**Background**

We make attachments for excavators and sell them from a catalogue to quarries, demolition firms and forestry contractors. Our customers with 35 t machines handle boulders, rubble and timber on the same site. They need a hydraulic rotating grapple that takes the place of the bucket. We expect to sell 120 a year.

**Goals**

- Carry 3,000 kg, such as a granite boulder 1.3 m across.
- Open at least 2,200 mm between the tips.
- Grip at the tips with at least 30 kN closed and 18 kN fully open.
- Close from fully open within 2.5 s.
- Let soil fall out, but let no stone over 250 mm fall between the tines.
- Turn without end at 8 rpm or more, also with the head leaning 10 degrees and the load's centre 0.5 m off the turning axis.

**Constraints**

- Carrier: two 100 mm pins, 523 mm apart. Arm and link need 346 mm between faces; some couplers need only 226 mm.
- Oil: grip circuit 180 bar working, 245 bar set, 220 L/min, G1 hoses. Slew circuit 150 bar, 30 L/min, G1/2 hoses. No electric supply.
- Operators pry and drag with closed jaws. The carrier can then put 160 kN on them in the jaws' plane, on one tooth or over the buried half of a jaw.
- Closed height at most 2,550 mm; mass at most 2,300 kg.
- A burst hose must not drop the load.
- Work in mud, stone dust and rain. Ground-engaging tips must be replaceable on site, and worn oil seals without separating the turning half from the fixed half.
- Factory cost at most €19,000, for a dealer price near €38,000.

# The design

**What the carrier can do to it**

The boulder is the mild load. With half of its 3,000 kg on each closed tip, 812 mm beyond the jaw's pivot, it tries to open that jaw with 14.7 kN × 0.812 m = 12 kN m. The 160 kN of the carrier sizes nearly everything else. I take two cases: the force on one tooth, and a closed jaw buried to half its depth and dragged, with the resultant 1,125 mm below the pivot.

**Two jaws that pass through each other**

A ring of separate claws holds boulders well, but needs a cylinder for each claw and holds logs badly. Two closed shells would keep the soil. I choose two opposed jaws, three tines against two, 130 mm apart. The 94 mm teeth cross with about 35 mm between them. The widest gap between two fingers of one jaw is 190 mm, so a 250 mm stone can't drop through.

One cylinder across both jaws would be cheaper than two. Above the pivots, however, it would run through the turning axis, where the oil has to come down, and below them it would lie in the load. So each jaw gets its own cylinder, behind its gripping face, with the barrel up.

The teeth reach 1,631 mm from the pivots. A swing of 74 degrees puts them 2,503 mm apart, for a stroke of 262 mm. The cylinder's lever is 207 mm closed and 127 mm open. The brief then leaves little choice of bore:

- 125 mm gives 28 kN at the closed tips at 180 bar: too weak.
- 160 mm takes 2.9 s to fill at 110 L/min: too slow.
- 140 mm pushes 277 kN, which gives 35 kN closed and 21.6 kN open, and closes in 2.2 s.

**Turning while prying**

A rotator hung on a link can't pry, because it swings away. At the teeth, 160 kN acts 1,683 mm below the turning bearing and tilts it with 269 kN m. I buy a four-point ball slewing ring with 52 balls of 32 mm on a 568 mm circle, good for 285 kN m of tilt alone. That full moment puts 4 × 285/(24 × 0.504) = 94 kN on the worst inner screw; the M16 screws of class 12.9 are tightened to 115 kN.

The axis belongs to the oil swivel, so the motor stands 180 mm beside it. Seat and motor are 268 mm tall. Stacked under the pins they would use up the height limit; between the bracket's cheeks they add nothing.

Turning the leaning load takes 3,000 × 9.81 × 0.5 × sin 10° = 2.6 kN m. Bringing boulder and jaws, about 1,700 kg m², to 10 rpm in 2 s takes another 0.9, and I allow 0.5 for seals and ring. A 500 cm³ orbital motor gives 1,000 N m at 150 bar; through 15 to 75 teeth that is 4.7 kN m after losses. At 30 L/min it turns at 60 rpm, so the head does 12 rpm before leakage, and I rate it at 10. A roller bearing just above the pinion's teeth takes more than half of the tooth force off the motor's shaft.

There is no mechanical brake. A valve on the motor shuts in the oil and relieves at 170 bar. At that pressure the motor drives the head with 5.4 kN m; against a push from outside its friction helps, and it holds about 8 kN m. A sideways push on one tip, 697 mm off the axis, therefore turns the head at about 11.5 kN.

**Cylinders that are also the stops**

A dragged closed jaw pulls its piston onto the gland with 160 × 1,125/207 = 870 kN. The rod's 53 mm neck then sees 394 MPa, which asks for 42CrMo4. The gland's thread also bears the shut-in oil, 245 bar on 154 cm², or 377 kN. The barrel's wall behind that thread sees 1,247 kN/5,520 mm² = 226 MPa, which S355 bears. Cap and rod eye are butt-welded through.

A double counterbalance valve sits directly on each barrel. A steel pipe leads from it to the rod end, so every hose lies upstream of the valve. At 280 bar it opens and, through the carrier's port relief, lets an overloaded jaw give way.

**Plate, except where plate won't do**

At 120 a year, patterns for large castings don't pay. Bracket, frame and jaws are cut plate with turned bosses, welded, then faced and bored in line. Both jaws share one profile, so one side plate serves four times. Side plates, tines and grip blocks are 450 HB wear steel. The 20 mm gripping face is S355, which takes far less force to roll, and the blocks stand 62 mm proud of it to take the wear. Only the tooth adapters are cast: 600 a year of a shape with a tapered nose and two legs. The teeth are bought and held by one pin each.

The bracket's feet carry 160 kN × 1.747 m = 280 kN m. Two 30 mm cheeks, 462 mm long and welded through, see 131 MPa. In the frame, two lug plates hold jaw pivots and base pins. Two 40 mm braces between them take six of the ring's screws, so the cylinders' pull reaches the ring without bending the disc.

Pivot pins are 80 mm and cylinder pins 70 mm, hardened, in case-hardened bushes with grease and dust seals. Bronze would be kinder to a dry pin but would wear faster in grit.

**Oil through the turning joint**

The swivel carries two lines. All its seals ride on the spindle, and the hardened bore stays in the frame. With the grapple off the carrier, one removes the grip connectors and the loose fork that keeps the spindle from turning, unscrews the end plate through a hole in the frame's web, and lifts the spindle out upwards. Four DN19 hoses run down inside the jaws, loop there for slack and rise to the valves; 110 L/min gives 6.5 m/s. The carrier's hoses pass under a clamp bar and through the cheeks' windows.

**Order of assembly**

The swivel goes into the frame first, then its hose ends, because the bracket's disc will cover the screws. Ring, bracket and fork follow, then the motor with its pinion as one unit from above. The inner ring screws can be retightened later, each slewed under one plug in the upper disc. Each jaw comes with its cylinder already pinned in, and is hung on two pins. Teeth, bushes and pins can all be changed without cutting a weld.

**Check**

- Payload 3,000 kg: met on the closed tips, 12 kN m against 57 kN m of closing moment, but not shown for the 1.3 m boulder, which keeps the jaws half open. How hard it wedges them apart must be worked out against the closing moment there, and then tested.
- Opening: met, 2,503 mm.
- Grip: met, 35 kN closed and 21.6 kN open.
- Closing time: met, 2.2 s.
- Soil and stones: met, with gaps of up to 190 mm. The jaws' ends are open, so a lone small stone can roll out sideways.
- Slewing: met by calculation, 10 rpm, and 4.0 of 4.7 kN m on the slope.
- 160 kN: missed at the ring and the cylinders, the rest to be tested. The ring's rating covers the tilt from a level force with 6% in hand, but not the 160 kN across it at the same time. A slanting force, square to the 1,822 mm from ring to tip, tilts it with 291 kN m. Before release a stronger ring must be chosen, from its maker's limits for 291 kN m and 160 kN together; it will add mass and cost, and may need larger discs. A tooth caught from behind and below, square to its reach from the pivot, would pull its cylinder with 160 × 1,631/207 = 1,261 kN, more than the 870 I size for. The cylinders, with their pins, bushes and lugs, must also be worked out anew for that pull before release, and strengthened where they fall short. The model still has the 285 kN m ring, and the cylinders, pins, bushes and lugs as sized for 870 kN. The tooth's nose sees about 600 MPa: its casting needs a yield point safely above that, or a thicker nose. The arm pin sees 450 MPa, and 550 with a narrow coupler, where 42CrMo4 of that size yields at about 650; its fatigue life has yet to be worked out. In the dragging case the eye bushes are pressed with 870 kN/(70 × 48 mm) = 259 MPa. That stays open: either the bushes are shown to bear it at a standstill, or the eyes must become wider.
- Height: met, 2,285 mm.
- Mass: met. The design mass is 2,050 kg, the sum of the pieces, which leaves 250 kg in hand; the first one must be weighed.
- Carrier: met. Shims leave 346 mm, and two 60 mm spacers on each pin reduce that to 226. Ports are G1 and G1/2, and nothing needs electricity.
- Burst hose: met by layout; the valves' leakage is to be tested.
- Replacing tips and seals: met.
- Mud and dust: to be tested.
- Cost: not costed; all pieces and the welding must be priced against the €19,000 before release. Cut plate, the shared jaw profile and the bought ring, motor and teeth serve it.

Two more weak spots are unsettled. Motor leakage lets the head creep on a slope; how fast must be worked out from the maker's leakage figures. Nothing times the two jaws to each other. The buyer must be asked whether he needs a mechanical brake and a flow divider; neither is in the model.

design.py (build123d, millimetres) builds the pieces and their assembly, and ends with product, the parts list, where each made piece names the folder of its shop programs. Its other words: bodies: what moves as one, the first standing still; joins: how the copies of a body hold; joints: a tree, each at 0 in the pose drawn; stops: copies that meet at the end of a range; loops: pins that close a linkage; couples: gears, screws, belts and cables; cables: drawn only; order: each copy with the way it comes from, and how far; show: about six seconds of the product at work; stands: false if it is held, hung or bolted down; mounted: what a wall, door or bench holds; part_of: the larger machine; yearly: how many are made in a year; spec: the ratings, loads, sizes and flows of such a product; drives: what moves each axis; tools: tool points with their payload. Part 1 of 3:

FILE: design.py
"""Rotating hydraulic wood and stone grapple for a 35 t excavator: three tines against two."""
from collections import defaultdict, namedtuple
from math import acos, asin, atan2, cos, degrees, dist, hypot, radians, sin, tan

from build123d import *


def polar(r, angle):
    return r * cos(radians(angle)), r * sin(radians(angle))


# A drilled hole: its mouth, the way in, drill size and depth, then its thread and its flat seat (diameter, depth).
Bore = namedtuple("Bore", "at way d depth thread thread_depth seat", defaults=(None, 0, None))
Thread = namedtuple("Thread", "d pitch drill")
M3, M8, M10, M12, M16 = Thread(3, 0.5, 2.5), Thread(8, 1.25, 6.8), Thread(10, 1.5, 8.5), Thread(12, 1.75, 10.2), Thread(16, 2, 14)
M10_FINE = Thread(10, 1, 9)  # DIN 71412 grease nipple
G14 = Thread(13.157, 1.337, 11.8)  # ISO 228 G1/4, for the nipples on the long drillings of the pivot pins
G12, G34, G1 = Thread(20.955, 1.814, 19), Thread(26.441, 1.814, 24.5), Thread(33.249, 2.309, 30.75)  # ISO 228 ports G1/2, G3/4 and G1
STUD_L = {G12: 12, G34: 14, G1: 16}  # ISO 1179; studs below their 2 mm bonded seal
LARGEST_TWIST_DRILL = 25  # wider holes have flat floors
UP, DOWN = (0, 0, 1), (0, 0, -1)
BOTH = (-1, 1)


def tapped(at, way, thread, thread_depth, depth=None, seat=None):
    return Bore(at, way, thread.drill, depth or thread_depth, thread, thread_depth, seat)


def radial(r, angle, z):
    """Mouth and way of a hole that goes toward the axis."""
    return (*polar(r, angle), z), (*polar(-1, angle), 0)


# ---------------------------------------------------------------- axes
PIVOT_X, PIVOT_Z = 115, 1480
BASE_PIN, ROD_PIN = (-215, 70), (-125, -787)  # from the pivot of the left jaw
JAW_SWING = 74
PIN_CENTRES = dist(BASE_PIN, ROD_PIN)
CYLINDER_LEAN = degrees(atan2(ROD_PIN[0] - BASE_PIN[0], BASE_PIN[1] - ROD_PIN[1]))
LOWER_DISC_Z, LOWER_DISC_T, RING_H, UPPER_DISC_T = 1678, 30, 82, 22
LOWER_PLATE_T, UPPER_PLATE_T = 32, 25  # the discs beside their milled ring seats
RING_Z = LOWER_DISC_Z + LOWER_DISC_T
UPPER_DISC_Z = RING_Z + RING_H
DECK_Z = UPPER_DISC_Z + UPPER_DISC_T

# ---------------------------------------------------------------- pins and bosses
MOUNT_D, PIVOT_D, EYE_PIN_D = 100, 80, 70
PIN_PLAY, PIN_CHAMFER, CENTRE_D = 0.15, 3, 8
BOSS_D, MOUNT_BOSS_D, HUB_D = 115, 148, 125
WELD_GAP, SKIRT, EDGE = 1, 8, 2
# A bolt across a boss and its pin: thread, hole, the seats of head and nut, and its distance from the end of the pin.
CrossBolt = namedtuple("CrossBolt", "d hole_d head_seat nut_seat end")
CROSS_BOLT = CrossBolt(12, 13, (20, 12.5), (26, 2), 24)
LOCK_BOLT = CrossBolt(20, 20.5, (33, 4), (42, 4), 28)  # alone it bears the drag of a dry bush, 3 kN m, at 120 MPa
NIPPLE_SEAT, GREASE_D = (22, 16), 6
PULLER_X = 23
RELIEF_DEPTH, RELIEF_SLOPE = 1, 3  # shallow grooves in bores, ramped 1 in 3
SEAL_SQUEEZE = 1  # seals are drawn as they are sold, this far into what they press on

# ---------------------------------------------------------------- bracket; heights from the top of the upper disc
RING_D = 670
CHEEK_Y, CHEEK_T = 198, 30
CHEEK_BEVEL = 14  # both sides of each foot, for a full-penetration weld: 160 kN on the teeth give it 131 MPa
MOUNT_PINS, EAR_R = [(-120, 361), (403, 375)], 98
CHEEK = [(-218, 0, 0), (244, 0, 0), (*MOUNT_PINS[1], EAR_R), (124, 1035, -611), (*MOUNT_PINS[0], EAR_R)]
CHEEK_WINDOW = [(-57, 68, 40), (77, 68, 40), (158, 206, 38), (75, 200, 50), (-57, 98, 40)]
MOUNT_BOSS_PROUD, MOUNT_BOSS_TAIL = 22, 40
COLLAR_D, COLLAR_L, COLLAR_BOLT_ANGLES = 135, 45, (65, -15)
MOUNT_PIN_L = 608
MOUNT_SHIM_D, MOUNT_SHIM_T = 160, 15  # they leave 346 for the arm and link of a 35 t carrier
SPACER_L = 60  # the spacers stay on only for a narrow coupler
COLLAR_Y = CHEEK_Y + CHEEK_T + MOUNT_BOSS_PROUD
ARCH_T, ARCH_BEND_R, ARCH_BEND, ARCH_LEG, ARCH_SLOPE_L, ARCH_X = 15, 50, 55, 95, 150, -203
ARCH_OPEN_W, ARCH_OPEN_L, ARCH_OPEN_R = 260, 65, 45
ARCH_NOTCH_W, ARCH_NOTCH_L, ARCH_NOTCH_R = 130, 28, 25  # the swivel's spindle is lifted out through it
TIE_W, TIE_T, TIE_AT, TIE_SLOPE = 100, 20, (345, 184), 53
NAME_PLATE, NAME_PLATE_AT = (192, 112, 5), (152, 360)
DATA_PLATE, DATA_PLATE_AT = (102, 66, 1), (-135, 209)
DATA_SCREWS = [(a * 45, b * 27) for a in BOTH for b in BOTH]
POST_D, POST_L, POST_PITCH, CLAMP_AT = 20, 36, 90, (205, 281)  # for one DN25 and one DN12 hose
CLAMP_BAR_W, CLAMP_BAR_T, CLAMP_HOLE_D = 24, 6, 9
POST_FREE_L = 12  # the thread starts this deep, so that the screw stretches over 18 mm and keeps its preload

# ---------------------------------------------------------------- slewing ring and its drive
OUTER_BOLTS = [polar(313, 18 * k) for k in range(20)]
INNER_BOLTS = [polar(252, 15 * k) for k in range(24)]
ACCESS_AT, PLUG_L = INNER_BOLTS[12], 16  # each inner ring screw is slewed under this plug to be tightened; the teeth are greased through it
BALL_R, BALL_D, BALLS, RACE_GAP = 284, 32, 52, 4  # ISO 76: 2,200 kN along the axis, 285 kN m of tilt
INNER_RACE_H, OUTER_RACE_Z, BALL_Z, INNER_SEAT = 70, 10, 40, (26, 17)
RING_NIPPLE_ANGLES = [27 + 90 * k for k in range(4)]
MODULE, PINION_TEETH, RING_TEETH, SHIFT, BACKLASH, PRESSURE_ANGLE = 6, 15, 75, 0.35, 0.3, 20
RING_TIP_R, ROOT_EASE = 222, 0.16
MOTOR_X = MODULE * (RING_TEETH - PINION_TEETH) / 2
PINION_D = MODULE * (PINION_TEETH + 2 + 2 * SHIFT)
PINION_Z, PINION_FACE, PINION_NECK_D, PINION_SHOULDER, PINION_L = RING_Z + 12, 60, 74, 76, 110
PINION_RECESS_D, PINION_RECESS = 52, 26
SHAFT_D, KEY_W, KEY_H, KEY_L, KEY_SINK, KEYWAY_TO = 40, 12, 8, 70, 5, 23.3  # DIN 6885 key 12 x 8
END_WASHER_D, END_WASHER_T = 50, 8
BEARING_BORE, BEARING_D, BEARING_W = 65, 100, 18
SEAT_CLIP_GROOVE_D, SEAT_CLIP_BORE, SEAT_CLIP_TAPER, SEAT_CLIP_T = 103.5, 92, 2.6, 3  # DIN 472 for a 100 bore: 8.4 wide at its back, 42 g
CIRCLIP_GROOVE_D, CIRCLIP_D, CIRCLIP_T = 62, 74.6, 2.5  # DIN 471 for a 65 shaft
SEAT_D, SEAT_H, SEAT_SPIGOT_D, SEAT_SPIGOT_L, SEAT_THROAT_D = 216, 38, 120, UPPER_PLATE_T, 92
SEAT_BOLTS = [polar(92, s * a) for s in BOTH for a in (15, 75, 105)]
MOTOR_SPIGOT_D, MOTOR_SPIGOT_L = 125, 9  # ISO 3019-2 four-bolt flange
MOTOR_BOLTS = [polar(80, 45 + 90 * k) for k in range(4)]
MOTOR_FLANGE, MOTOR_FLANGE_T, MOTOR_D, MOTOR_L, MOTOR_PORT_X, MOTOR_PORT_Z = 143, 18, 130, 230, 72, 180
BRAKE_VALVE, BRAKE_VALVE_BOLTS = (90, 100, 40), [(a * 32, b * 12) for a in BOTH for b in BOTH]
BRAKE_PORT_X, BRAKE_SCREW_SEAT = 22, (17, 10.5)  # its screws are sunk, so that the swivel's spindle passes it
MOTOR_PORTS, FACE_PORT_D, FACE_PORT_SEAT = (-13, 13), 13, (22, 2)

# ---------------------------------------------------------------- oil swivel; heights from the housing's foot
SWIVEL_Z = 1545
HOUSING_D, HOUSING_L, HOUSING_FLANGE_D, HOUSING_FLANGE_T = 150, 185, 210, 20
HOUSING_BOLTS = [polar(90, 60 * k) for k in range(6)]
SPINDLE_D, SPINDLE_PLAY, SPINDLE_HEAD_D, SPINDLE_TOP, SPINDLE_FLATS, SPINDLE_FLAT_L = 100, 0.3, 120, 360, 100, 95
THRUST_T, END_PLAY, END_PLATE_T = 2, 0.3, 12
END_PLATE_BOLTS = [polar(36, 45 + 90 * k) for k in range(4)]
GALLERIES, GALLERY_W, GALLERY_D = (108, 58), 26, 80
SWIVEL_SEALS, ROTARY_GROOVE_D, ROTARY_GROOVE_W = (31, 81, 131), 89, 4.2  # ISO 7425-1
SWIVEL_GUIDES, SWIVEL_GUIDE_D, GUIDE_W = (15, 165), 97, 9.7  # ISO 10766
FOOT_GROOVE = (94.4, 5, 4.7)  # diameter, start, width; its ring keeps dirt out of the bore
HEAD_GROOVE = (114, 248, 8.5)  # its ring keeps water off the gears, and comes out upward with the spindle
OUTLET_SEAT, INLET_SEAT, INLET_Z, DRILLING_Y = (42, 4), (48, 5), 322, 20
FORK_T, FORK_W, FORK_BACK, FORK_REACH, FORK_BOLTS = 12, 136, 125, 90, [(-30, -100), (30, -100)]

# ---------------------------------------------------------------- lower frame; heights from the jaw pivots
LOWER_DISC_D, LOWER_DISC_FLATS, NOTCH_X = 820, 690, 340
FRAME_H = LOWER_DISC_Z - PIVOT_Z
FRAME_CHEEK_Y, FRAME_CHEEK_T, FRAME_CHEEK_R = 275, 35, 95
FRAME_WINDOW = [(0, 135, 79), (68, 105, 20), (73, 153, 15), (-73, 153, 15), (-68, 105, 20)]
LUG_Y, LUG_T, LUG_EYE_R, LUG_PIVOT_R, LUG_TOP_X = 88, 30, 80, 110, 390
LUG_WINDOW = [(0, 125, 55), (125, 125, 36), (-125, 125, 36)]
BASE_X = PIVOT_X - BASE_PIN[0]
LUG_DOUBLER_T, LUG_DOUBLER_X, LUG_DOUBLER_R, LUG_DOUBLER_Z = 10, 200, 120, 170
WEB_W, WEB_T, WEB_Z, WEB_HOLE_D = 200, 20, -98, 100  # the swivel's end plate is unscrewed through the hole
RIB_H, RIB_X = 45, 185
BRACE_X, BRACE_L, BRACE_T = 210, 120, 40  # between the lug plates, under the ring: they take the cylinders' load straight to its screws
PIVOT_BOSS_PROUD, LOCK_BOSS_PROUD, PIVOT_BOSS_TAIL = 25, 62, 36
PIVOT_TUBE_L = 244
BASE_BOSS_PROUD, BASE_BOSS_TAIL, BASE_BOLT_Y = 14, 77, 63

# ---------------------------------------------------------------- jaws; the left one, from its pivot
GRIP_CENTRE, FACE_R, FACE_T = (890, -545), 880, 20
FACE_START, FACE_SPLIT, FACE_END = -24, 17.5, 67.5  # degrees below the grip centre
SHOULDER, HEEL, BELLY = (-183, -378, 110), (-14, -799, 250), (545, -750, 730)
TINE_END, TOOTH_Z = 555, -1415
TINE_TIP = [BELLY, (TINE_END, -PIVOT_Z, 0), (TINE_END, -1300, 0)]
SIDE_PLATE = [(0, 0, 93), (-782, 170, -700), SHOULDER, HEEL, *TINE_TIP, (93, -200, 0)]
SIDE_T, DOUBLER_T, TINE_PITCH = 25, 35, 130
TINE_T = SIDE_T + DOUBLER_T
WIDE_Y, NARROW_Y = 2 * TINE_PITCH - TINE_T / 2 + SIDE_T, TINE_PITCH + TINE_T / 2  # outer faces of the side plates
DOUBLER_INSET = 14
TINE_DOUBLER = [(-18, -976, 112), (*BELLY[:2], BELLY[2] - DOUBLER_INSET), (TINE_END, DOUBLER_INSET - PIVOT_Z, 0),
                (TINE_END, -1300, 0), (95, -880, 0)]
DOUBLER_OVALS = [((-14, -979), (30, -1052), 61), ((120, -1170), (227, -1266), 52)]
PIVOT_DOUBLER, PIVOT_DOUBLER_T = [(0, 0, 86), (-28, -185, 85), (-22, -362, 48), (24, -175, 55)], 40
PIVOT_DOUBLER_CUTOUT = [(-24, -175, 50), (-22, -302, 22)]
CROSS_TUBE_AT, CROSS_TUBE_D, CROSS_TUBE_WALL = (-165, -905), 60, 12
MIDDLE_TINE = [(*ROD_PIN, -78), (*CROSS_TUBE_AT, 45), *TINE_TIP, (40, -660, 0), (-12, -725, 15)]
ROD_LUG = [(*ROD_PIN, 80), (*CROSS_TUBE_AT, 56), (40, -985, 35), (85, -880, 0), (30, -620, 0), (-45, -685, -25)]
PACKER, PACKER_T = [(-60, -930, 40), (120, -1170, 35), (25, -885, 25)], 15
ROD_LUG_Y = TINE_T / 2 + PACKER_T
FACE_LIP, WIDE_FINGER_W, FINGER_W = 5, 60, 70
FINGER_ROOT_R = 30  # the slots between the fingers end round, so that no crack starts there
BLOCK_BASE, BLOCK_TOP, BLOCK_H, BLOCK_T, BLOCK_CORNER, BLOCK_INSET = 176, 112, 62, 30, 12, 3
BLOCK_ANGLES = [3 + 19.5 * k for k in range(4)]
GUARD_T, GUARD_L, GUARD_DIP, GUARD_BEND_R, GUARD_LAND = 10, 430, 40, 100, 6
WIDE_GUARD, NARROW_GUARD = (WIDE_Y, 55, 22), (NARROW_Y, 50, 37)  # half widths of jaw and flat back, bend angle
HUB_Y, HUB_L, SHIM_T, SHIM_D = 125, 146, 2, 115
PIVOT_BUSH_D, EYE_BUSH_D, BUSH_PRESS, DUST_SEAL_W = 95, 85, 0.09, 8
SLEEVE_Y, WIDE_SLEEVE_PROUD, NARROW_SLEEVE_PROUD = 42, 25, 75
TOOTH_H, TOOTH_W, TOOTH_GAP = 104, 94, 2
TOOTH = [(0, TOOTH_H, TOOTH_W), (28, 100, TOOTH_W), (55, 78, 84), (217, 9, 66)]  # along, high, wide
ADAPTER_L, LEG_L, LEG_RISE, LEG_END_H = 38, 185, 38, 54
NOSE = [(0, 76, 66), (85, 38, 54)]  # 160 kN on one tip give it 600 MPa
TOOTH_PIN_X, TOOTH_PIN_D, RETAINER_D, RETAINER_W = 32, 20, 32, 6.8
RETAINER_Y, RETAINER_BORE = 23, 19.1  # the ring snaps into a ramped groove in the pin
RETAINER_POCKET_D = 33.6  # the ring opens to 32.7 as the pin passes

# ---------------------------------------------------------------- cylinders; along the axis from the base pin
BORE_D, BARREL_D, ROD_D = 140, 168, 80
EYE_R, EYE_W, EYE_FOOT, EYE_FOOT_W = 70, 80, 75, 96
ROD_EYE_FOOT = 60
CAP_T, CAP_SPIGOT, BARREL_L = 13, 17, 415  # the spigot, which backs the seam
BARREL_S = EYE_FOOT + CAP_T
# The carrier can pull a closed jaw's cylinder with 870 kN: these seams and the threads of piston and gland bear that.
# The gland's thread and the cap's seam bear the oil that the holding valve shuts in as well.
CAP_BEVEL, ROD_BEVEL, EYE_BEVEL = (13, 8), (32, 23), 20  # depth and width of the grooves that the welds fill
GLAND_L, GLAND_FLANGE_T, GLAND_THREAD, GLAND_THREAD_L = 70, 5, Thread(145, 2, 142.8), 35  # the thin flange keeps the wiper off the rod's seam
GLAND_NOSE_D, GLAND_NOSE_L, GLAND_RELIEF_W, RELIEF_W = 124, 15, 4, 5
GLAND_GROOVE, BACK_UP_T = (134, 19, 6.2), 1.4  # diameter, start, width
GLAND_GROOVES = {"guide": (83, 15, 25), "seal": (95, 48, 12.5)}  # diameter, start, width
GLAND_PLAY, WIPER_D, WIPER_SEAT = 0.7, 90, 7  # the wiper's seat is open, and its lip stands at the face
GLAND_S = BARREL_S + BARREL_L - GLAND_L
PISTON_L, PISTON_NOSE_D, PISTON_NOSE_L, PISTON_PLAY = 65, 110, 30, 0.8
PISTON_SEAL, PISTON_GUIDE = (125, 52, 7.5), (137, 39.5, GUIDE_W)  # groove diameter, start, width
PISTON_S = GLAND_S - PISTON_L
ROD_THREAD, ROD_THREAD_L, ROD_SPIGOT_D, ROD_SINK = Thread(56, 2, 53.9), 40, 58, 2
SET_SCREW_L, SET_SCREW_Z = 20, 15
ROD_S = PISTON_S + ROD_SINK
ROD_L, ROD_SHOULDER = PIN_CENTRES - ROD_EYE_FOOT - ROD_S, GLAND_S - ROD_S
ROD_GROOVE = (53, 53, 4)  # diameter, start, width
PAD_Z, PAD_L, PAD_W, PAD_T, PAD_WRAP = 22, 115, 100, 43, 15  # from the barrel's head; its saddle wraps the barrel, 14 clear of the cap's seam
PORT_D, PAD_PORTS, PAD_PORT_SEAT = 19, (25, 85), (27, 2)  # along the pad, to the cap's side and to the rod's
STUB_D, STUB_SEAT, STUB_WELD_ROOM = 32, (33, 2), (42, 7)  # the stub carries the oil through the pad, whose seam seals nothing
ROD_PORT_D, ROD_PORT_Z = 16, 352
PIPE_D, PIPE_WALL, PIPE_H, PIPE_SOCKET = 25, 3, 26, (25.2, 10)  # its axis over the barrel, which leaves the torch room under it
PIPE_BLOCK_D, PIPE_BLOCK_H, PIPE_BLOCK_SEAT = 45, 50, (46, 4)
PIPE_L = ROD_PORT_Z - PIPE_BLOCK_D / 2 - PAD_Z - PAD_L + 2 * PIPE_SOCKET[1]
VALVE_T, VALVE_PORT, CARTRIDGE_Y = 46, (42, 23), 24
VALVE_BOLTS = [(x, s * 36) for x in (14, 101) for s in BOTH]
ELBOW_AF, ELBOW_REACH, ELBOW_DROP, ELBOW_LEAN = 32, 50, 50, 7
HOSE_END_L, STEM_D, STEM_BEND_R, STEM_BEND, FERRULE_D, FERRULE_L = 40, 22, 30, 45, 33, 45  # swept hose ends at the swivel
HOSE_END_SWING = 30  # from straight down: the upper and the lower one of a pair are set to opposite sides
HOSE_D, HOSE_BORE, HOSE_BARB, FITTING_BORE = 28, 19, 25, 16  # compact DN19 hose, which bends to a radius of 95
HOSE_LOOP, HOSE_BEND_R, HOSE_BEND = (25, 60, -300), 100, 45  # from the jaw pivot: the loop holds the slack for the whole swing
HOSE_X, HOSE_Y, HOSE_DROP = -105, 35, 110  # between the pivot tube and the cylinder's eye, this far below its outlet
SPIRAL_D, SPIRAL_PITCH, SPIRAL_STRAIGHT, SPIRAL_R, SPIRAL_BEND = 33, 18, 153, 150, 42


# ================================================================ outlines, sections and holes
def tangent(a, b):
    """Ends of the line from circle a to circle b, each (x, y, r); a positive r lies to the left of the line."""
    heading = atan2(b[1] - a[1], b[0] - a[0]) - asin((b[2] - a[2]) / dist(a[:2], b[:2]))
    return [Vector(x + r * sin(heading), y - r * cos(heading)) for x, y, r in (a, b)]


def wrapped(circles):
    """The face inside a band laid anticlockwise round circles (x, y, r): r = 0 is a corner, a negative r a hollow."""
    lines = [tangent(a, b) for a, b in zip(circles, circles[1:] + circles[:1])]
    edges = []
    for (start, end), (onward, _) in zip(lines, lines[1:] + lines[:1]):
        edges.append(Edge.make_line(start, end))
        if (onward - end).length > 1e-6:
            edges.append(Edge.make_tangent_arc(end, end - start, onward))
    return Face(Wire(edges))


def half_section(points):
    """The face through (radius, height) points, to be revolved about Z."""
    return Face(Wire.make_polygon([(r, 0, z) for r, z in points]))


def ring_section(bore, outside, length, edge=1.0):
    a, b = bore / 2, outside / 2
    return [(a + edge, 0), (b - edge, 0), (b, edge), (b, length - edge), (b - edge, length), (a + edge, length),
            (a, length - edge), (a, edge)]


def boss_section(bore, outside, proud, tail):
    """A boss that is welded through a plate: its skirt lies on the plate at z = 0."""
    a, b = bore / 2, outside / 2
    return [(a + 1, -tail), (b - 1, -tail), (b, 1 - tail), (b, 0), (b + SKIRT, 0), (b + SKIRT, EDGE), (b, EDGE + SKIRT),
            (b, proud - EDGE), (b - EDGE, proud), (a + 1, proud), (a, proud - 1), (a, 1 - tail)]


def pin_section(d, length):
    r = (d - PIN_PLAY) / 2
    return [(0, CENTRE_D / 2), (CENTRE_D / 2, 0), (r - PIN_CHAMFER, 0), (r, PIN_CHAMFER), (r, length - PIN_CHAMFER),
            (r - PIN_CHAMFER, length), (CENTRE_D / 2, length), (0, length - CENTRE_D / 2)]


def groove(r, d, start, width):
    return [(r, start), (d / 2, start), (d / 2, start + width), (r, start + width)]


def relief(bore, z, width):
    """A shallow groove round a bore, with ramps that run out into the air."""
    air, floor, ramp = bore / 2 - 1, bore / 2 + RELIEF_DEPTH, RELIEF_SLOPE * (RELIEF_DEPTH + 1)
    return [(air, z - width / 2 - ramp), (floor, z - width / 2), (floor, z + width / 2), (air, z + width / 2 + ramp)]


def drill_point(d):
    return 0 if d > LARGEST_TWIST_DRILL else d / 2 / tan(radians(59))


def drill(holes):
    """Cuts holes in the part that is being built; threads are plain, at their major diameter."""
    tools = []
    for hole in holes:
        steps = [hole.seat, hole.thread and (hole.thread.d, hole.thread_depth), (hole.d, hole.depth)]
        points, reached = [(0, -1)], -1
        for d, depth in filter(None, steps):
            points += [(d / 2, reached), (d / 2, depth)] if depth > reached else [(d / 2, depth)]
            reached = depth
        points.append((0, reached + drill_point(hole.d)))
        tools.append(Plane(hole.at, z_dir=hole.way) * Solid.revolve(half_section(points), 360, Axis.Z))
    add(tools, mode=Mode.SUBTRACT)


def cross_bolt_holes(outside, z, bolt=CROSS_BOLT):
    return [Bore(*radial(outside / 2, angle, z), bolt.hole_d, outside / 3, seat=seat) for angle, seat in ((0, bolt.head_seat), (180, bolt.nut_seat))]


def pin_cross_hole(d, z, bolt=CROSS_BOLT):
    return Bore(*radial(d / 2, 0, z), bolt.hole_d, d)


def weld_bevels(y, thickness, size, reach):
    """Bevels both faces of the plate that is being built, along its foot at y."""
    with BuildSketch(Plane.YZ, mode=Mode.PRIVATE) as grooves:
        with Locations((y, 0), (y, thickness)):
            RegularPolygon(size, 4)
    extrude(grooves.sketch, amount=reach, both=True, mode=Mode.SUBTRACT)


def puller_holes(z, way, angle):
    return [tapped((*polar(s * PULLER_X, angle), z), way, M10, 16, 22) for s in BOTH]


def gear_outline(teeth, inner_r, outer_r, thickness):
    """Involute teeth between two radii, the first on +X; thickness is taken on the pitch circle."""
    pitch_r = MODULE * teeth / 2
    base_r = pitch_r * cos(radians(PRESSURE_ANGLE))

    def involute(r):
        angle = acos(min(base_r / r, 1))
        return tan(angle) - angle

    def half_angle(r):
        if r >= base_r:
            return thickness / 2 / pitch_r + involute(pitch_r) - involute(r)
        swing = acos(min(inner_r / r, 1))  # below the base circle the flank is the path of the hob's corner
        return (thickness / 2 + (pitch_r - inner_r) * tan(radians(PRESSURE_ANGLE)) + r * sin(swing)) / pitch_r - swing + ROOT_EASE * (base_r - r) / r

    def flank(r, middle, side):
        return Vector(*polar(r, middle + side * degrees(half_angle(r))))

    radii = [inner_r + (outer_r - inner_r) * (k / 7) ** 2 for k in range(8)]
    edges, step = [], 360 / teeth
    for middle in (k * step for k in range(teeth)):
        edges += [Edge.make_spline([flank(r, middle, -1) for r in radii]),
                  Edge.make_three_point_arc(flank(outer_r, middle, -1), polar(outer_r, middle), flank(outer_r, middle, 1)),
                  Edge.make_spline([flank(r, middle, 1) for r in reversed(radii)]),
                  Edge.make_three_point_arc(flank(inner_r, middle, 1), polar(inner_r, middle + step / 2), flank(inner_r, middle + step, -1))]
    return Face(Wire(edges))


def turned(section, holes=(), reliefs=()):
    with BuildPart() as part:
        revolve(half_section(section), Axis.Z)
        for hollow in reliefs:
            revolve(half_section(hollow), Axis.Z, mode=Mode.SUBTRACT)
        if holes:
            drill(holes)
    return part.part


def block(length, width, height, holes=()):
    """A sawn or cut rectangle that starts at x = 0 and stands on z = 0."""
    with BuildPart() as part:
        Box(length, width, height, align=(Align.MIN, Align.CENTER, Align.MIN))
        if holes:
            drill(holes)
    return part.part


def tube(bore, outside, length):
    with BuildPart() as part:
        with BuildSketch():
            Circle(outside / 2)
            Circle(bore / 2, mode=Mode.SUBTRACT)
        extrude(amount=length)
    return part.part


# ================================================================ bracket
SWIVEL_HOLE_D = SPINDLE_HEAD_D + 6
PILOT_D, PILOT_H = 2 * BALL_R + RACE_GAP - 0.2, UPPER_PLATE_T - UPPER_DISC_T  # centres the outer race, which its screws hold
UPPER_DISC_HOLES = ([Bore((x, y, UPPER_PLATE_T), DOWN, 17.5, UPPER_PLATE_T) for x, y in OUTER_BOLTS]
                    + [tapped((MOTOR_X + x, y, UPPER_PLATE_T), DOWN, M12, UPPER_PLATE_T) for x, y in SEAT_BOLTS]
                    + [tapped((x, y, UPPER_PLATE_T), DOWN, M12, UPPER_PLATE_T) for x, y in FORK_BOLTS]
                    + [tapped((*ACCESS_AT, UPPER_PLATE_T), DOWN, G34, UPPER_PLATE_T)])


def upper_disc_outline():
    with BuildSketch() as outline:
        Circle(RING_D / 2)
        Circle(SWIVEL_HOLE_D / 2, mode=Mode.SUBTRACT)
        with Locations((MOTOR_X, 0)):
            Circle(SEAT_SPIGOT_D / 2, mode=Mode.SUBTRACT)
    return outline.face()


def make_upper_disc():
    with BuildPart() as disc:
        extrude(upper_disc_outline(), amount=UPPER_PLATE_T)
        with BuildSketch():
            Circle(RING_D)
            Circle(PILOT_D / 2, mode=Mode.SUBTRACT)
        extrude(amount=PILOT_H, mode=Mode.SUBTRACT)
        drill(UPPER_DISC_HOLES)
    return disc.part


def cheek_outline():
    with BuildSketch() as outline:
        add(wrapped(CHEEK))
        add(wrapped(CHEEK_WINDOW), mode=Mode.SUBTRACT)
        with Locations(*MOUNT_PINS):
            Circle((MOUNT_BOSS_D + WELD_GAP) / 2, mode=Mode.SUBTRACT)
    return outline.face()


def make_rear_cheek():
    with BuildPart() as cheek:
        extrude(cheek_outline(), amount=CHEEK_T, dir=UP)
        weld_bevels(0, CHEEK_T, CHEEK_BEVEL, RING_D / 2)
    return cheek.part


FRONT_CHEEK_HOLES = [tapped((DATA_PLATE_AT[0] + x, DATA_PLATE_AT[1] + y, CHEEK_T), DOWN, M3, 7, 9) for x, y in DATA_SCREWS]


def make_front_cheek():
    with BuildPart() as cheek:
        add(make_rear_cheek())
        drill(FRONT_CHEEK_HOLES)
    return cheek.part


def make_arch_plate():
    """Bent cross plate: the slope lies flat, and its two legs fold up at x = 0."""
    leg_w = CHEEK_Y - ARCH_OPEN_W / 2
    fold = Axis((0, 0, ARCH_T + ARCH_BEND_R), (0, 1, 0))
    with BuildPart() as plate:
        with BuildSketch():
            Rectangle(ARCH_SLOPE_L, 2 * CHEEK_Y, align=(Align.MIN, Align.CENTER))
            RectangleRounded(2 * ARCH_OPEN_L, ARCH_OPEN_W, ARCH_OPEN_R, mode=Mode.SUBTRACT)
            with Locations((ARCH_SLOPE_L, 0)):
                RectangleRounded(2 * ARCH_NOTCH_L, ARCH_NOTCH_W, ARCH_NOTCH_R, mode=Mode.SUBTRACT)
        extrude(amount=ARCH_T)
        with BuildSketch(Plane.YZ) as legs:
            with Locations(*[(s * (CHEEK_Y - leg_w / 2), ARCH_T / 2) for s in BOTH]):
                Rectangle(leg_w, ARCH_T)
        revolve(axis=fold, revolution_arc=ARCH_BEND)
        extrude(legs.sketch.rotate(fold, ARCH_BEND), amount=-ARCH_LEG)
    return plate.part


def make_tie_plate():
    return block(TIE_W, 2 * CHEEK_Y, TIE_T)


MOUNT_BOSS = boss_section(MOUNT_D, MOUNT_BOSS_D, MOUNT_BOSS_PROUD, MOUNT_BOSS_TAIL)
MOUNT_LOCK_PROUD = MOUNT_PIN_L / 2 - CHEEK_Y - CHEEK_T
MOUNT_LOCK_BOSS = boss_section(MOUNT_D, MOUNT_BOSS_D, MOUNT_LOCK_PROUD, MOUNT_BOSS_TAIL)
MOUNT_LOCK_HOLES = cross_bolt_holes(MOUNT_BOSS_D, MOUNT_LOCK_PROUD - LOCK_BOLT.end, LOCK_BOLT)
MOUNT_PIN = pin_section(MOUNT_D, MOUNT_PIN_L)
MOUNT_PIN_HOLES = [pin_cross_hole(MOUNT_D, MOUNT_PIN_L / 2 - COLLAR_Y - COLLAR_L / 2), pin_cross_hole(MOUNT_D, MOUNT_PIN_L - LOCK_BOLT.end, LOCK_BOLT)]
COLLAR, COLLAR_HOLES = ring_section(MOUNT_D, COLLAR_D, COLLAR_L, EDGE), cross_bolt_holes(COLLAR_D, COLLAR_L / 2)
SPACER_BORE = MOUNT_D + 1
SPACER = ring_section(SPACER_BORE, COLLAR_D, SPACER_L)
CLAMP_POST_HOLES = [Bore((0, 0, POST_L), DOWN, CLAMP_HOLE_D, POST_FREE_L), tapped((0, 0, POST_L), DOWN, M8, 27, 31)]


def make_mount_boss():
    return turned(MOUNT_BOSS)


def make_mount_lock_boss():
    return turned(MOUNT_LOCK_BOSS, MOUNT_LOCK_HOLES)


def make_mount_pin():
    return turned(MOUNT_PIN, MOUNT_PIN_HOLES)


def make_collar():
    return turned(COLLAR, COLLAR_HOLES)


def make_mount_shim():
    return tube(SPACER_BORE, MOUNT_SHIM_D, MOUNT_SHIM_T)


def make_spacer():
    return turned(SPACER)


def make_clamp_post():
    return turned([(0, 0), (POST_D / 2, 0), (POST_D / 2, POST_L), (0, POST_L)], CLAMP_POST_HOLES)


def make_clamp_bar():
    with BuildPart() as bar:
        with BuildSketch():
            SlotCenterToCenter(POST_PITCH, CLAMP_BAR_W)
            with GridLocations(POST_PITCH, 0, 2, 1):
                Circle(CLAMP_HOLE_D / 2, mode=Mode.SUBTRACT)
        extrude(amount=CLAMP_BAR_T)
    return bar.part


def label(width, height, thickness, screws=()):
    with BuildPart() as plate:
        with BuildSketch():
            RectangleRounded(width, height, round(height / 12))
            if screws:
                with Locations(*screws):
                    Circle(1.7, mode=Mode.SUBTRACT)
        extrude(amount=thickness)
    return plate.part


def make_name_plate():
    return label(*NAME_PLATE)


def make_data_plate():
    return label(*DATA_PLATE, DATA_SCREWS)


# ================================================================ slewing ring and drive
OUTER_RACE_HOLES = ([tapped((x, y, RING_H), DOWN, M16, 34, 40) for x, y in OUTER_BOLTS]
                    + [tapped(*radial(RING_D / 2, a, BALL_Z), M10_FINE, 26, 46, (18, NIPPLE_SEAT[1])) for a in RING_NIPPLE_ANGLES])


def raceway():
    with Locations((0, 0, BALL_Z)):
        Torus(BALL_R, BALL_D / 2 + 0.1, mode=Mode.SUBTRACT)


def make_outer_race():
    with BuildPart() as race:
        section = ring_section(2 * BALL_R + RACE_GAP, RING_D, RING_H - OUTER_RACE_Z)
        section[1:5] = ring_section(0, RING_D, RING_H - OUTER_RACE_Z, 3)[1:5]  # wider chamfers outside
        revolve(half_section([(r, z + OUTER_RACE_Z) for r, z in section]), Axis.Z)
        raceway()
        drill(OUTER_RACE_HOLES)
    return race.part


def tooth_thickness(backlash):
    return MODULE * (radians(90) + 2 * SHIFT * tan(radians(PRESSURE_ANGLE))) - backlash


def make_inner_race():
    with BuildPart() as race:
        with BuildSketch():
            Circle(BALL_R - RACE_GAP / 2)
            add(gear_outline(RING_TEETH, RING_TIP_R, MODULE * (RING_TEETH / 2 + 1.25 + SHIFT), tooth_thickness(-BACKLASH)), mode=Mode.SUBTRACT)
        extrude(amount=INNER_RACE_H)
        raceway()
        drill([Bore((x, y, INNER_RACE_H), DOWN, 17.5, INNER_RACE_H, seat=INNER_SEAT) for x, y in INNER_BOLTS])
    return race.part


def make_ball_set():
    with BuildPart() as balls:
        Cylinder(BALL_R + 1, BALL_D + 6)
        Cylinder(BALL_R - 1, BALL_D + 6, mode=Mode.SUBTRACT)
        with PolarLocations(BALL_R, BALLS, start_angle=180 / BALLS):
            Sphere(BALL_D / 2)
    return balls.part


def make_ring_seal():
    r, lip = BALL_R - RACE_GAP / 2 - 0.6, OUTER_RACE_Z + 0.6
    return turned([(r, 3), (r + 8, 3), (r + 14, lip), (r + 11, lip), (r + 7, 7), (r, 7)])


BEARING_SEAT_D, BEARING_Z = BEARING_D + 0.02, PINION_Z + PINION_SHOULDER - DECK_Z  # H7
SEAT_CLIP_GROOVE_W, REGISTER_FLOOR = SEAT_CLIP_T + 0.15, SEAT_H - MOTOR_SPIGOT_L - 1
# The bearing goes in from the motor's side, so that its seat and the motor's register are bored in one chucking.
MOTOR_SEAT = [(SEAT_THROAT_D / 2 + 1, -SEAT_SPIGOT_L), (SEAT_SPIGOT_D / 2 - 1, -SEAT_SPIGOT_L), (SEAT_SPIGOT_D / 2 - 0.05, 1 - SEAT_SPIGOT_L),
              (SEAT_SPIGOT_D / 2 - 0.05, 0), (SEAT_D / 2 - 1, 0), (SEAT_D / 2, 1), (SEAT_D / 2, SEAT_H - EDGE), (SEAT_D / 2 - EDGE, SEAT_H),
              (MOTOR_SPIGOT_D / 2 + 1, SEAT_H), (MOTOR_SPIGOT_D / 2, SEAT_H - 1), (MOTOR_SPIGOT_D / 2, REGISTER_FLOOR),
              (BEARING_SEAT_D / 2 + 1, REGISTER_FLOOR), (BEARING_SEAT_D / 2, REGISTER_FLOOR - 1),
              *groove(BEARING_SEAT_D / 2, SEAT_CLIP_GROOVE_D, BEARING_Z + BEARING_W, SEAT_CLIP_GROOVE_W)[::-1],
              (BEARING_SEAT_D / 2, BEARING_Z), (SEAT_THROAT_D / 2, BEARING_Z), (SEAT_THROAT_D / 2, 1 - SEAT_SPIGOT_L)]
MOTOR_SEAT_HOLES = ([Bore((x, y, SEAT_H), DOWN, 13.5, SEAT_H) for x, y in SEAT_BOLTS]
                    + [tapped((x, y, SEAT_H), DOWN, M12, 26, SEAT_H) for x, y in MOTOR_BOLTS])


def make_motor_seat():
    return turned(MOTOR_SEAT, MOTOR_SEAT_HOLES)


JOURNAL_D = BEARING_BORE + 0.02  # m5
PINION_BLANK = [(PINION_RECESS_D / 2, 0), (PINION_D / 2 - EDGE, 0), (PINION_D / 2, EDGE), (PINION_D / 2, PINION_FACE), (PINION_NECK_D / 2, PINION_FACE),
                (PINION_NECK_D / 2, PINION_SHOULDER), (JOURNAL_D / 2, PINION_SHOULDER),
                *groove(JOURNAL_D / 2, CIRCLIP_GROOVE_D, PINION_SHOULDER + BEARING_W, CIRCLIP_T + 0.15),
                (JOURNAL_D / 2, PINION_L - 1), (JOURNAL_D / 2 - 1, PINION_L),
                (SHAFT_D / 2 + 1, PINION_L), (SHAFT_D / 2, PINION_L - 1), (SHAFT_D / 2, PINION_RECESS), (PINION_RECESS_D / 2, PINION_RECESS)]


def make_pinion():
    with BuildPart() as pinion:
        revolve(half_section(PINION_BLANK), Axis.Z)
        teeth = gear_outline(PINION_TEETH, PINION_D / 2 - 2.25 * MODULE, PINION_D / 2 + 0.5, tooth_thickness(BACKLASH))
        extrude(teeth, amount=PINION_L, dir=UP, mode=Mode.INTERSECT)
        Box(KEYWAY_TO, KEY_W, PINION_L, align=(Align.MIN, Align.CENTER, Align.MIN), mode=Mode.SUBTRACT)
    return pinion.part


def make_circlip():
    with BuildPart() as clip:
        with BuildSketch():
            Circle(CIRCLIP_D / 2)
            with Locations(*[(-CIRCLIP_D / 2 + 2, s * 6) for s in BOTH]):
                Circle(3.8)
                Circle(1.5, mode=Mode.SUBTRACT)
            Circle(CIRCLIP_GROOVE_D / 2, mode=Mode.SUBTRACT)
            Rectangle(CIRCLIP_D, 5, align=(Align.MAX, Align.CENTER), mode=Mode.SUBTRACT)
        extrude(amount=CIRCLIP_T)
    return clip.part


def make_seat_circlip():
    with BuildPart() as clip:
        with BuildSketch():
            Circle(SEAT_CLIP_GROOVE_D / 2)
            with Locations((-SEAT_CLIP_TAPER, 0)):
                Circle(SEAT_CLIP_BORE / 2, mode=Mode.SUBTRACT)
            with Locations(*[(1 - SEAT_CLIP_BORE / 2, s * 12) for s in BOTH]):
                Circle(4)
                Circle(1.75, mode=Mode.SUBTRACT)
            Rectangle(SEAT_CLIP_GROOVE_D, 14, align=(Align.MAX, Align.CENTER), mode=Mode.SUBTRACT)
        extrude(amount=SEAT_CLIP_T)
    return clip.part


def make_end_washer():
    return tube(13, END_WASHER_D, END_WASHER_T)


MOTOR_HOLES = ([tapped((-MOTOR_PORT_X, y, MOTOR_PORT_Z + x), (1, 0, 0), M10, 18, 22) for x, y in BRAKE_VALVE_BOLTS]
               + [Bore((-MOTOR_PORT_X, 0, MOTOR_PORT_Z + x), (1, 0, 0), FACE_PORT_D, 18) for x in MOTOR_PORTS])
MOTOR_NECK = DECK_Z + SEAT_H - PINION_Z - PINION_L  # from the flange down to the shaft's shoulder
MOTOR_SHAFT_END = -MOTOR_NECK - 82
MOTOR_SHAFT_HOLES = [tapped((0, 0, MOTOR_SHAFT_END), UP, M12, 24, 30)]
KEY_Z = MOTOR_SHAFT_END + 5 + KEY_L / 2


def make_motor():
    r, spigot = MOTOR_D / 2, MOTOR_SPIGOT_D / 2 - 0.03
    with BuildPart() as motor:
        revolve(half_section([(0, -MOTOR_SPIGOT_L), (spigot, -MOTOR_SPIGOT_L), (spigot, 30), (r - 8, 40), (r - 8, 70), (r, 80), (r, 92), (r - 2, 94),
                              (r, 96), (r, 134), (r - 2, 136), (r, 138), (r, MOTOR_L - 8), (r - 8, MOTOR_L), (0, MOTOR_L)]), Axis.Z)
        with BuildSketch():
            RectangleRounded(MOTOR_FLANGE, MOTOR_FLANGE, 15)
            with Locations(*MOTOR_BOLTS):
                Circle(7, mode=Mode.SUBTRACT)
        extrude(amount=MOTOR_FLANGE_T)
        with Locations((-MOTOR_PORT_X / 2, 0, MOTOR_PORT_Z)):
            Box(MOTOR_PORT_X, 80, 80)
        Cylinder(25.05, 140, mode=Mode.SUBTRACT)
        drill(MOTOR_HOLES)
    return motor.part


def make_motor_shaft():
    r = SHAFT_D / 2 - 0.01
    with BuildPart() as shaft:
        revolve(half_section([(0, MOTOR_SHAFT_END), (r - 1, MOTOR_SHAFT_END), (r, MOTOR_SHAFT_END + 1), (r, -MOTOR_NECK), (25, -MOTOR_NECK),
                              (25, 69.9), (0, 69.9)]), Axis.Z)
        with BuildSketch(Plane.YZ.offset(SHAFT_D / 2 - KEY_SINK)):
            with Locations((0, KEY_Z)):
                SlotOverall(KEY_L, KEY_W, rotation=90)
        extrude(amount=KEY_H, mode=Mode.SUBTRACT)
        drill(MOTOR_SHAFT_HOLES)
    return shaft.part


def make_key():
    with BuildPart() as key:
        with BuildSketch():
            SlotOverall(KEY_L, KEY_W)
        extrude(amount=KEY_H)
    return key.part


BRAKE_VALVE_PORTS = [tapped((-BRAKE_PORT_X, s * BRAKE_VALVE[1] / 2, BRAKE_VALVE[2] / 2), (0, -s, 0), G12, 16, 22) for s in BOTH]  # one toward each window
BRAKE_VALVE_HOLES = (BRAKE_VALVE_PORTS + [Bore((x, 0, 0), UP, FACE_PORT_D, 18, seat=FACE_PORT_SEAT) for x in MOTOR_PORTS]
                     + [Bore((x, y, BRAKE_VALVE[2]), DOWN, 11, BRAKE_VALVE[2], seat=BRAKE_SCREW_SEAT) for x, y in BRAKE_VALVE_BOLTS])


def make_brake_valve():
    with BuildPart() as valve:
        Box(*BRAKE_VALVE, align=(Align.CENTER, Align.CENTER, Align.MIN))
        chamfer(valve.edges(), 1.5)
        with BuildSketch(Plane.XZ):  # the two relief cartridges
            with Locations((BRAKE_PORT_X, BRAKE_VALVE[2] / 2)):
                RegularPolygon(13.5, 6, major_radius=False)
        extrude(amount=BRAKE_VALVE[1] / 2 + 30, both=True)
        drill(BRAKE_VALVE_HOLES)
    return valve.part


BEARING_MID = (BEARING_BORE + BEARING_D) / 4


def make_bearing_inner():
    return turned(ring_section(BEARING_BORE, 2 * BEARING_MID - 0.1, BEARING_W))


def make_bearing_outer():
    return turned(ring_section(2 * BEARING_MID, BEARING_D, BEARING_W))


# ================================================================ oil swivel
FLANGE_Z = HOUSING_L - HOUSING_FLANGE_T
SWIVEL_HOUSING = [(SPINDLE_D / 2 + 1, 0), (HOUSING_D / 2 - EDGE, 0), (HOUSING_D / 2 - 0.1, EDGE), (HOUSING_D / 2 - 0.1, FLANGE_Z),
                  (HOUSING_FLANGE_D / 2, FLANGE_Z), (HOUSING_FLANGE_D / 2, HOUSING_L - 1), (HOUSING_FLANGE_D / 2 - 1, HOUSING_L),
                  (SPINDLE_D / 2 + 1.5, HOUSING_L), (SPINDLE_D / 2, HOUSING_L - 4), (SPINDLE_D / 2, 1)]
HOUSING_RELIEFS = [relief(SPINDLE_D, z, GALLERY_W) for z in GALLERIES]  # the seals pass the outlets untouched
OUTLETS = [(angle, z) for angle in (180, 0) for z in GALLERIES]
SWIVEL_HOUSING_HOLES = ([Bore((x, y, HOUSING_L), DOWN, 13.5, HOUSING_FLANGE_T) for x, y in HOUSING_BOLTS]
                        + [tapped(*radial(HOUSING_D / 2, angle, z), G34, 20, 30, OUTLET_SEAT) for angle, z in OUTLETS])
SPINDLE_R, SPINDLE_FOOT, SPINDLE_NECK = (SPINDLE_D - SPINDLE_PLAY) / 2, -THRUST_T - END_PLAY, HOUSING_L + THRUST_T
SPINDLE_GROOVES = sorted([groove(SPINDLE_R, *FOOT_GROOVE)] + [groove(SPINDLE_R, SWIVEL_GUIDE_D, z, GUIDE_W) for z in SWIVEL_GUIDES]
                         + [groove(SPINDLE_R, ROTARY_GROOVE_D, z, ROTARY_GROOVE_W) for z in SWIVEL_SEALS]
                         + [groove(SPINDLE_R, GALLERY_D, z - GALLERY_W / 2, GALLERY_W) for z in GALLERIES], key=lambda g: g[0][1])
SWIVEL_SPINDLE = [(0, SPINDLE_FOOT), (SPINDLE_R - 1, SPINDLE_FOOT), (SPINDLE_R, SPINDLE_FOOT + 1), *sum(SPINDLE_GROOVES, []), (SPINDLE_R, SPINDLE_NECK),
                  (SPINDLE_HEAD_D / 2, SPINDLE_NECK), *groove(SPINDLE_HEAD_D / 2, *HEAD_GROOVE), (SPINDLE_HEAD_D / 2, SPINDLE_TOP - EDGE),
                  (SPINDLE_HEAD_D / 2 - EDGE, SPINDLE_TOP), (0, SPINDLE_TOP)]
# Each inlet faces a window of the bracket, and leads down a plugged drilling to its gallery.
INLETS = [tapped(*radial(SPINDLE_HEAD_D / 2, 90 * s, INLET_Z), G1, 23, SPINDLE_HEAD_D / 2 - DRILLING_Y + 3, INLET_SEAT) for s in BOTH]
DRILLINGS = [tapped((0, s * DRILLING_Y, SPINDLE_TOP), DOWN, G34, 18, SPINDLE_TOP - z + 12) for s, z in zip(BOTH, GALLERIES)]
SWIVEL_SPINDLE_HOLES = (DRILLINGS + [Bore(*radial(GALLERY_D / 2, 90 * s, z), 24, GALLERY_D / 2 - DRILLING_Y) for s, z in zip(BOTH, GALLERIES)]
                        + [tapped((x, y, SPINDLE_FOOT), UP, M10, 16, 21) for x, y in END_PLATE_BOLTS])


def make_swivel_housing():
    return turned(SWIVEL_HOUSING, SWIVEL_HOUSING_HOLES, HOUSING_RELIEFS)


def make_swivel_spindle():
    with BuildPart() as spindle:
        revolve(half_section(SWIVEL_SPINDLE), Axis.Z)
        with Locations((0, 0, SPINDLE_TOP)), PolarLocations(SPINDLE_FLATS / 2, 2):
            Box(SPINDLE_HEAD_D, SPINDLE_HEAD_D, SPINDLE_FLAT_L, align=(Align.MIN, Align.CENTER, Align.MAX), mode=Mode.SUBTRACT)
        drill(INLETS)
        drill(SWIVEL_SPINDLE_HOLES)
    return spindle.part


def make_thrust_washer():
    return tube(SPINDLE_D + 1, SPINDLE_HEAD_D, THRUST_T)


def make_swivel_end_plate():
    with BuildPart() as plate:
        with BuildSketch():
            Circle(SPINDLE_HEAD_D / 2)
            with Locations(*END_PLATE_BOLTS):
                Circle(5.5, mode=Mode.SUBTRACT)
        extrude(amount=END_PLATE_T)
    return plate.part


def make_swivel_fork():
    """Holds the spindle by its flats, with play so that it puts no side load on the seals. A bar across its tips keeps the arms from spreading."""
    with BuildPart() as fork:
        with BuildSketch():
            with Locations((0, FORK_REACH)):
                RectangleRounded(FORK_W, FORK_BACK + FORK_REACH, 6, align=(Align.CENTER, Align.MAX))
            RectangleRounded(SPINDLE_FLATS + 0.6, SWIVEL_HOLE_D, 12, mode=Mode.SUBTRACT)
            with Locations(*FORK_BOLTS):
                Circle(6.75, mode=Mode.SUBTRACT)
        extrude(amount=FORK_T)
    return fork.part


def make_swivel_guide():
    return tube(SWIVEL_GUIDE_D, SPINDLE_D - 0.06, GUIDE_W - 0.2)

def make_swivel_seal():
    return turned(ring_section(ROTARY_GROOVE_D - 0.2, SPINDLE_D + 2 * SEAL_SQUEEZE, ROTARY_GROOVE_W - 0.8, 1.5))


# ================================================================ lower frame
RACE_SEAT = (RING_TIP_R - 2, BALL_R - RACE_GAP / 2 + 0.1)  # radii of the recess that centres the inner race
BRACE_BOLTS = [(x, y) for x, y in INNER_BOLTS if abs(y) < LUG_Y]  # these pass through the disc, and clamp it between race and brace
DISC_BOLTS = [at for at in INNER_BOLTS if at not in BRACE_BOLTS]
BRACE_HOLES = [tapped((x - BRACE_X, y, BRACE_T), DOWN, M16, BRACE_T) for x, y in BRACE_BOLTS if x > 0]
LOWER_DISC_HOLES = ([tapped((x, y, LOWER_PLATE_T), DOWN, M16, LOWER_PLATE_T) for x, y in DISC_BOLTS]
                    + [Bore((x, y, LOWER_PLATE_T), DOWN, 17.5, LOWER_PLATE_T) for x, y in BRACE_BOLTS]
                    + [tapped((x, y, LOWER_PLATE_T), DOWN, M12, LOWER_PLATE_T) for x, y in HOUSING_BOLTS])


def lower_disc_outline():
    with BuildSketch() as outline:
        Circle(LOWER_DISC_D / 2)
        Rectangle(2 * LOWER_DISC_D, LOWER_DISC_FLATS, mode=Mode.INTERSECT)
        with PolarLocations(NOTCH_X, 2):  # room for the cylinder heads
            RectangleRounded(LOWER_DISC_D / 2, 2 * LUG_Y, 20, align=(Align.MIN, Align.CENTER), mode=Mode.SUBTRACT)
        Circle(HOUSING_D / 2, mode=Mode.SUBTRACT)
    return outline.face()


def make_lower_disc():
    with BuildPart() as disc:
        extrude(lower_disc_outline(), amount=LOWER_PLATE_T)
        with BuildSketch(Plane.XY.offset(LOWER_DISC_T)):
            Circle(RACE_SEAT[1])
            Circle(RACE_SEAT[0], mode=Mode.SUBTRACT)
        extrude(amount=LOWER_PLATE_T, mode=Mode.SUBTRACT)
        drill(LOWER_DISC_HOLES)
    return disc.part


def make_frame_cheek():
    half = PIVOT_X + FRAME_CHEEK_R
    with BuildPart() as cheek:
        with BuildSketch():
            add(wrapped([(-half, FRAME_H, 0), (-PIVOT_X, 0, FRAME_CHEEK_R), (PIVOT_X, 0, FRAME_CHEEK_R), (half, FRAME_H, 0)]))
            add(wrapped(FRAME_WINDOW), mode=Mode.SUBTRACT)
            with GridLocations(2 * PIVOT_X, 0, 2, 1):
                Circle((BOSS_D + WELD_GAP) / 2, mode=Mode.SUBTRACT)
        extrude(amount=FRAME_CHEEK_T)
    return cheek.part


def make_lug_plate():
    """Carries both jaw pivots and both cylinder base pins."""
    right = [(PIVOT_X, 0, LUG_PIVOT_R), (BASE_X, BASE_PIN[1], LUG_EYE_R), (LUG_TOP_X, FRAME_H, 0)]
    with BuildPart() as plate:
        with BuildSketch():
            add(wrapped(right + [(-x, y, r) for x, y, r in reversed(right)]))
            add(wrapped(LUG_WINDOW), mode=Mode.SUBTRACT)
            with Locations(*[(s * x, y + WELD_GAP / 2) for s in BOTH for x, y, _ in right[:2]]):
                Circle((BOSS_D + WELD_GAP) / 2, mode=Mode.SUBTRACT)
        extrude(amount=LUG_T)
    return plate.part


def make_lug_doubler():
    """Thickens a lug plate round its base boss; the ring between the two is welded up."""
    with BuildPart() as plate:
        with BuildSketch():
            add(wrapped([(-LUG_TOP_X, FRAME_H, 0), (-BASE_X, BASE_PIN[1], LUG_EYE_R), (-LUG_DOUBLER_X - LUG_DOUBLER_R, LUG_DOUBLER_Z, LUG_DOUBLER_R),
                         (-LUG_DOUBLER_X, FRAME_H, 0)]))
            with Locations((-BASE_X, BASE_PIN[1])):
                Circle((BOSS_D + WELD_GAP) / 2 + SKIRT, mode=Mode.SUBTRACT)
        extrude(amount=LUG_DOUBLER_T)
    return plate.part


def make_frame_web():
    with BuildPart() as web:
        with BuildSketch():
            Rectangle(WEB_W, 2 * LUG_Y)
            Circle(WEB_HOLE_D / 2, mode=Mode.SUBTRACT)
        extrude(amount=WEB_T)
    return web.part


def make_frame_rib():
    return block(RIB_H, FRAME_CHEEK_Y - LUG_Y - LUG_T, WEB_T)


def make_frame_brace():
    return block(BRACE_L, 2 * LUG_Y, BRACE_T, BRACE_HOLES)


PIVOT_BOSS = boss_section(PIVOT_D, BOSS_D, PIVOT_BOSS_PROUD, PIVOT_BOSS_TAIL)
PIVOT_LOCK_BOSS = boss_section(PIVOT_D, BOSS_D, LOCK_BOSS_PROUD, PIVOT_BOSS_TAIL)
LOCK_BOLT_Z = LOCK_BOSS_PROUD - LOCK_BOLT.end
LOCK_BOSS_HOLES = cross_bolt_holes(BOSS_D, LOCK_BOLT_Z, LOCK_BOLT)
PIVOT_TUBE = ring_section(PIVOT_D, BOSS_D, PIVOT_TUBE_L)
BASE_BOSS = boss_section(EYE_PIN_D, BOSS_D, BASE_BOSS_PROUD, BASE_BOSS_TAIL)
BASE_BOLT_Z = BASE_BOLT_Y - LUG_Y - LUG_T
BASE_BOSS_HOLES = cross_bolt_holes(BOSS_D, BASE_BOLT_Z)


def make_pivot_boss():
    return turned(PIVOT_BOSS)


def make_pivot_lock_boss():
    return turned(PIVOT_LOCK_BOSS, LOCK_BOSS_HOLES)


def make_pivot_tube():
    return turned(PIVOT_TUBE)


def make_base_boss():
    return turned(BASE_BOSS, BASE_BOSS_HOLES)


# ================================================================ pins and bushes
FRAME_Y = FRAME_CHEEK_Y + FRAME_CHEEK_T
PIVOT_PIN_Y = FRAME_Y + PIVOT_BOSS_PROUD
PIVOT_PIN_L = PIVOT_PIN_Y + FRAME_Y + LOCK_BOSS_PROUD
PIVOT_PIN = pin_section(PIVOT_D, PIVOT_PIN_L)
GREASE_Y = HUB_Y + HUB_L / 2 + 14  # the grease reaches each bush near its middle, as far in as the rear drill goes
GREASE_OFFSET = 22  # the rear drilling passes beside the cross bolt
GREASE_OUTLET_D = 8  # a deburring tool reaches the crossing through it
PIN_NIPPLES = [tapped((0, 0, 0), UP, G14, 26, PIVOT_PIN_Y - GREASE_Y + GREASE_OUTLET_D / 2, NIPPLE_SEAT),
               tapped((0, GREASE_OFFSET, PIVOT_PIN_L), DOWN, G14, 10, PIVOT_PIN_L - PIVOT_PIN_Y - GREASE_Y + GREASE_OUTLET_D / 2)]
PIVOT_PIN_HOLES = [pin_cross_hole(PIVOT_D, PIVOT_PIN_L - LOCK_BOLT.end, LOCK_BOLT), *PIN_NIPPLES,
                   *[Bore(*radial(PIVOT_D / 2, 90, PIVOT_PIN_Y + s * GREASE_Y), GREASE_OUTLET_D, PIVOT_D / 2 - hole.at[1]) for s, hole in zip(BOTH, PIN_NIPPLES)]]
WIDE_PIVOT_PIN_HOLES = PIVOT_PIN_HOLES + puller_holes(0, UP, 0)
BASE_PIN_L = 2 * (LUG_Y + LUG_T + BASE_BOSS_PROUD)
CYLINDER_PIN = pin_section(EYE_PIN_D, BASE_PIN_L)
CYLINDER_PIN_HOLES = [pin_cross_hole(EYE_PIN_D, BASE_PIN_L / 2 + s * BASE_BOLT_Y) for s in BOTH] + puller_holes(BASE_PIN_L, DOWN, 90)
WIDE_ROD_PIN_L, NARROW_ROD_PIN_L = 2 * WIDE_Y + WIDE_SLEEVE_PROUD + LOCK_BOSS_PROUD, 2 * (NARROW_Y + NARROW_SLEEVE_PROUD)
WIDE_ROD_PIN, NARROW_ROD_PIN = pin_section(EYE_PIN_D, WIDE_ROD_PIN_L), pin_section(EYE_PIN_D, NARROW_ROD_PIN_L)
WIDE_ROD_PIN_HOLES = [pin_cross_hole(EYE_PIN_D, WIDE_ROD_PIN_L - LOCK_BOLT.end, LOCK_BOLT)]
NARROW_ROD_PIN_HOLES = [pin_cross_hole(EYE_PIN_D, z) for z in (CROSS_BOLT.end, NARROW_ROD_PIN_L - CROSS_BOLT.end)]
PIVOT_BUSH_L, EYE_BUSH_L = HUB_L - 2 * DUST_SEAL_W, EYE_W - 2 * DUST_SEAL_W
PIVOT_BUSH = ring_section(PIVOT_D, PIVOT_BUSH_D + BUSH_PRESS, PIVOT_BUSH_L)
PIVOT_BUSH_GROOVES = [relief(PIVOT_D, GREASE_Y - HUB_Y - DUST_SEAL_W, GREASE_OUTLET_D)]
EYE_BUSH = ring_section(EYE_PIN_D, EYE_BUSH_D + BUSH_PRESS, EYE_BUSH_L)
EYE_BUSH_GROOVES = [relief(EYE_PIN_D, EYE_BUSH_L / 2, GREASE_D + 2)]
EYE_BUSH_HOLES = [Bore(*radial(EYE_BUSH_D / 2, 0, EYE_BUSH_L / 2), GREASE_D, 10)]


def make_wide_pivot_pin():
    return turned(PIVOT_PIN, WIDE_PIVOT_PIN_HOLES)


def make_narrow_pivot_pin():
    return turned(PIVOT_PIN, PIVOT_PIN_HOLES)


def make_cylinder_pin():
    return turned(CYLINDER_PIN, CYLINDER_PIN_HOLES)
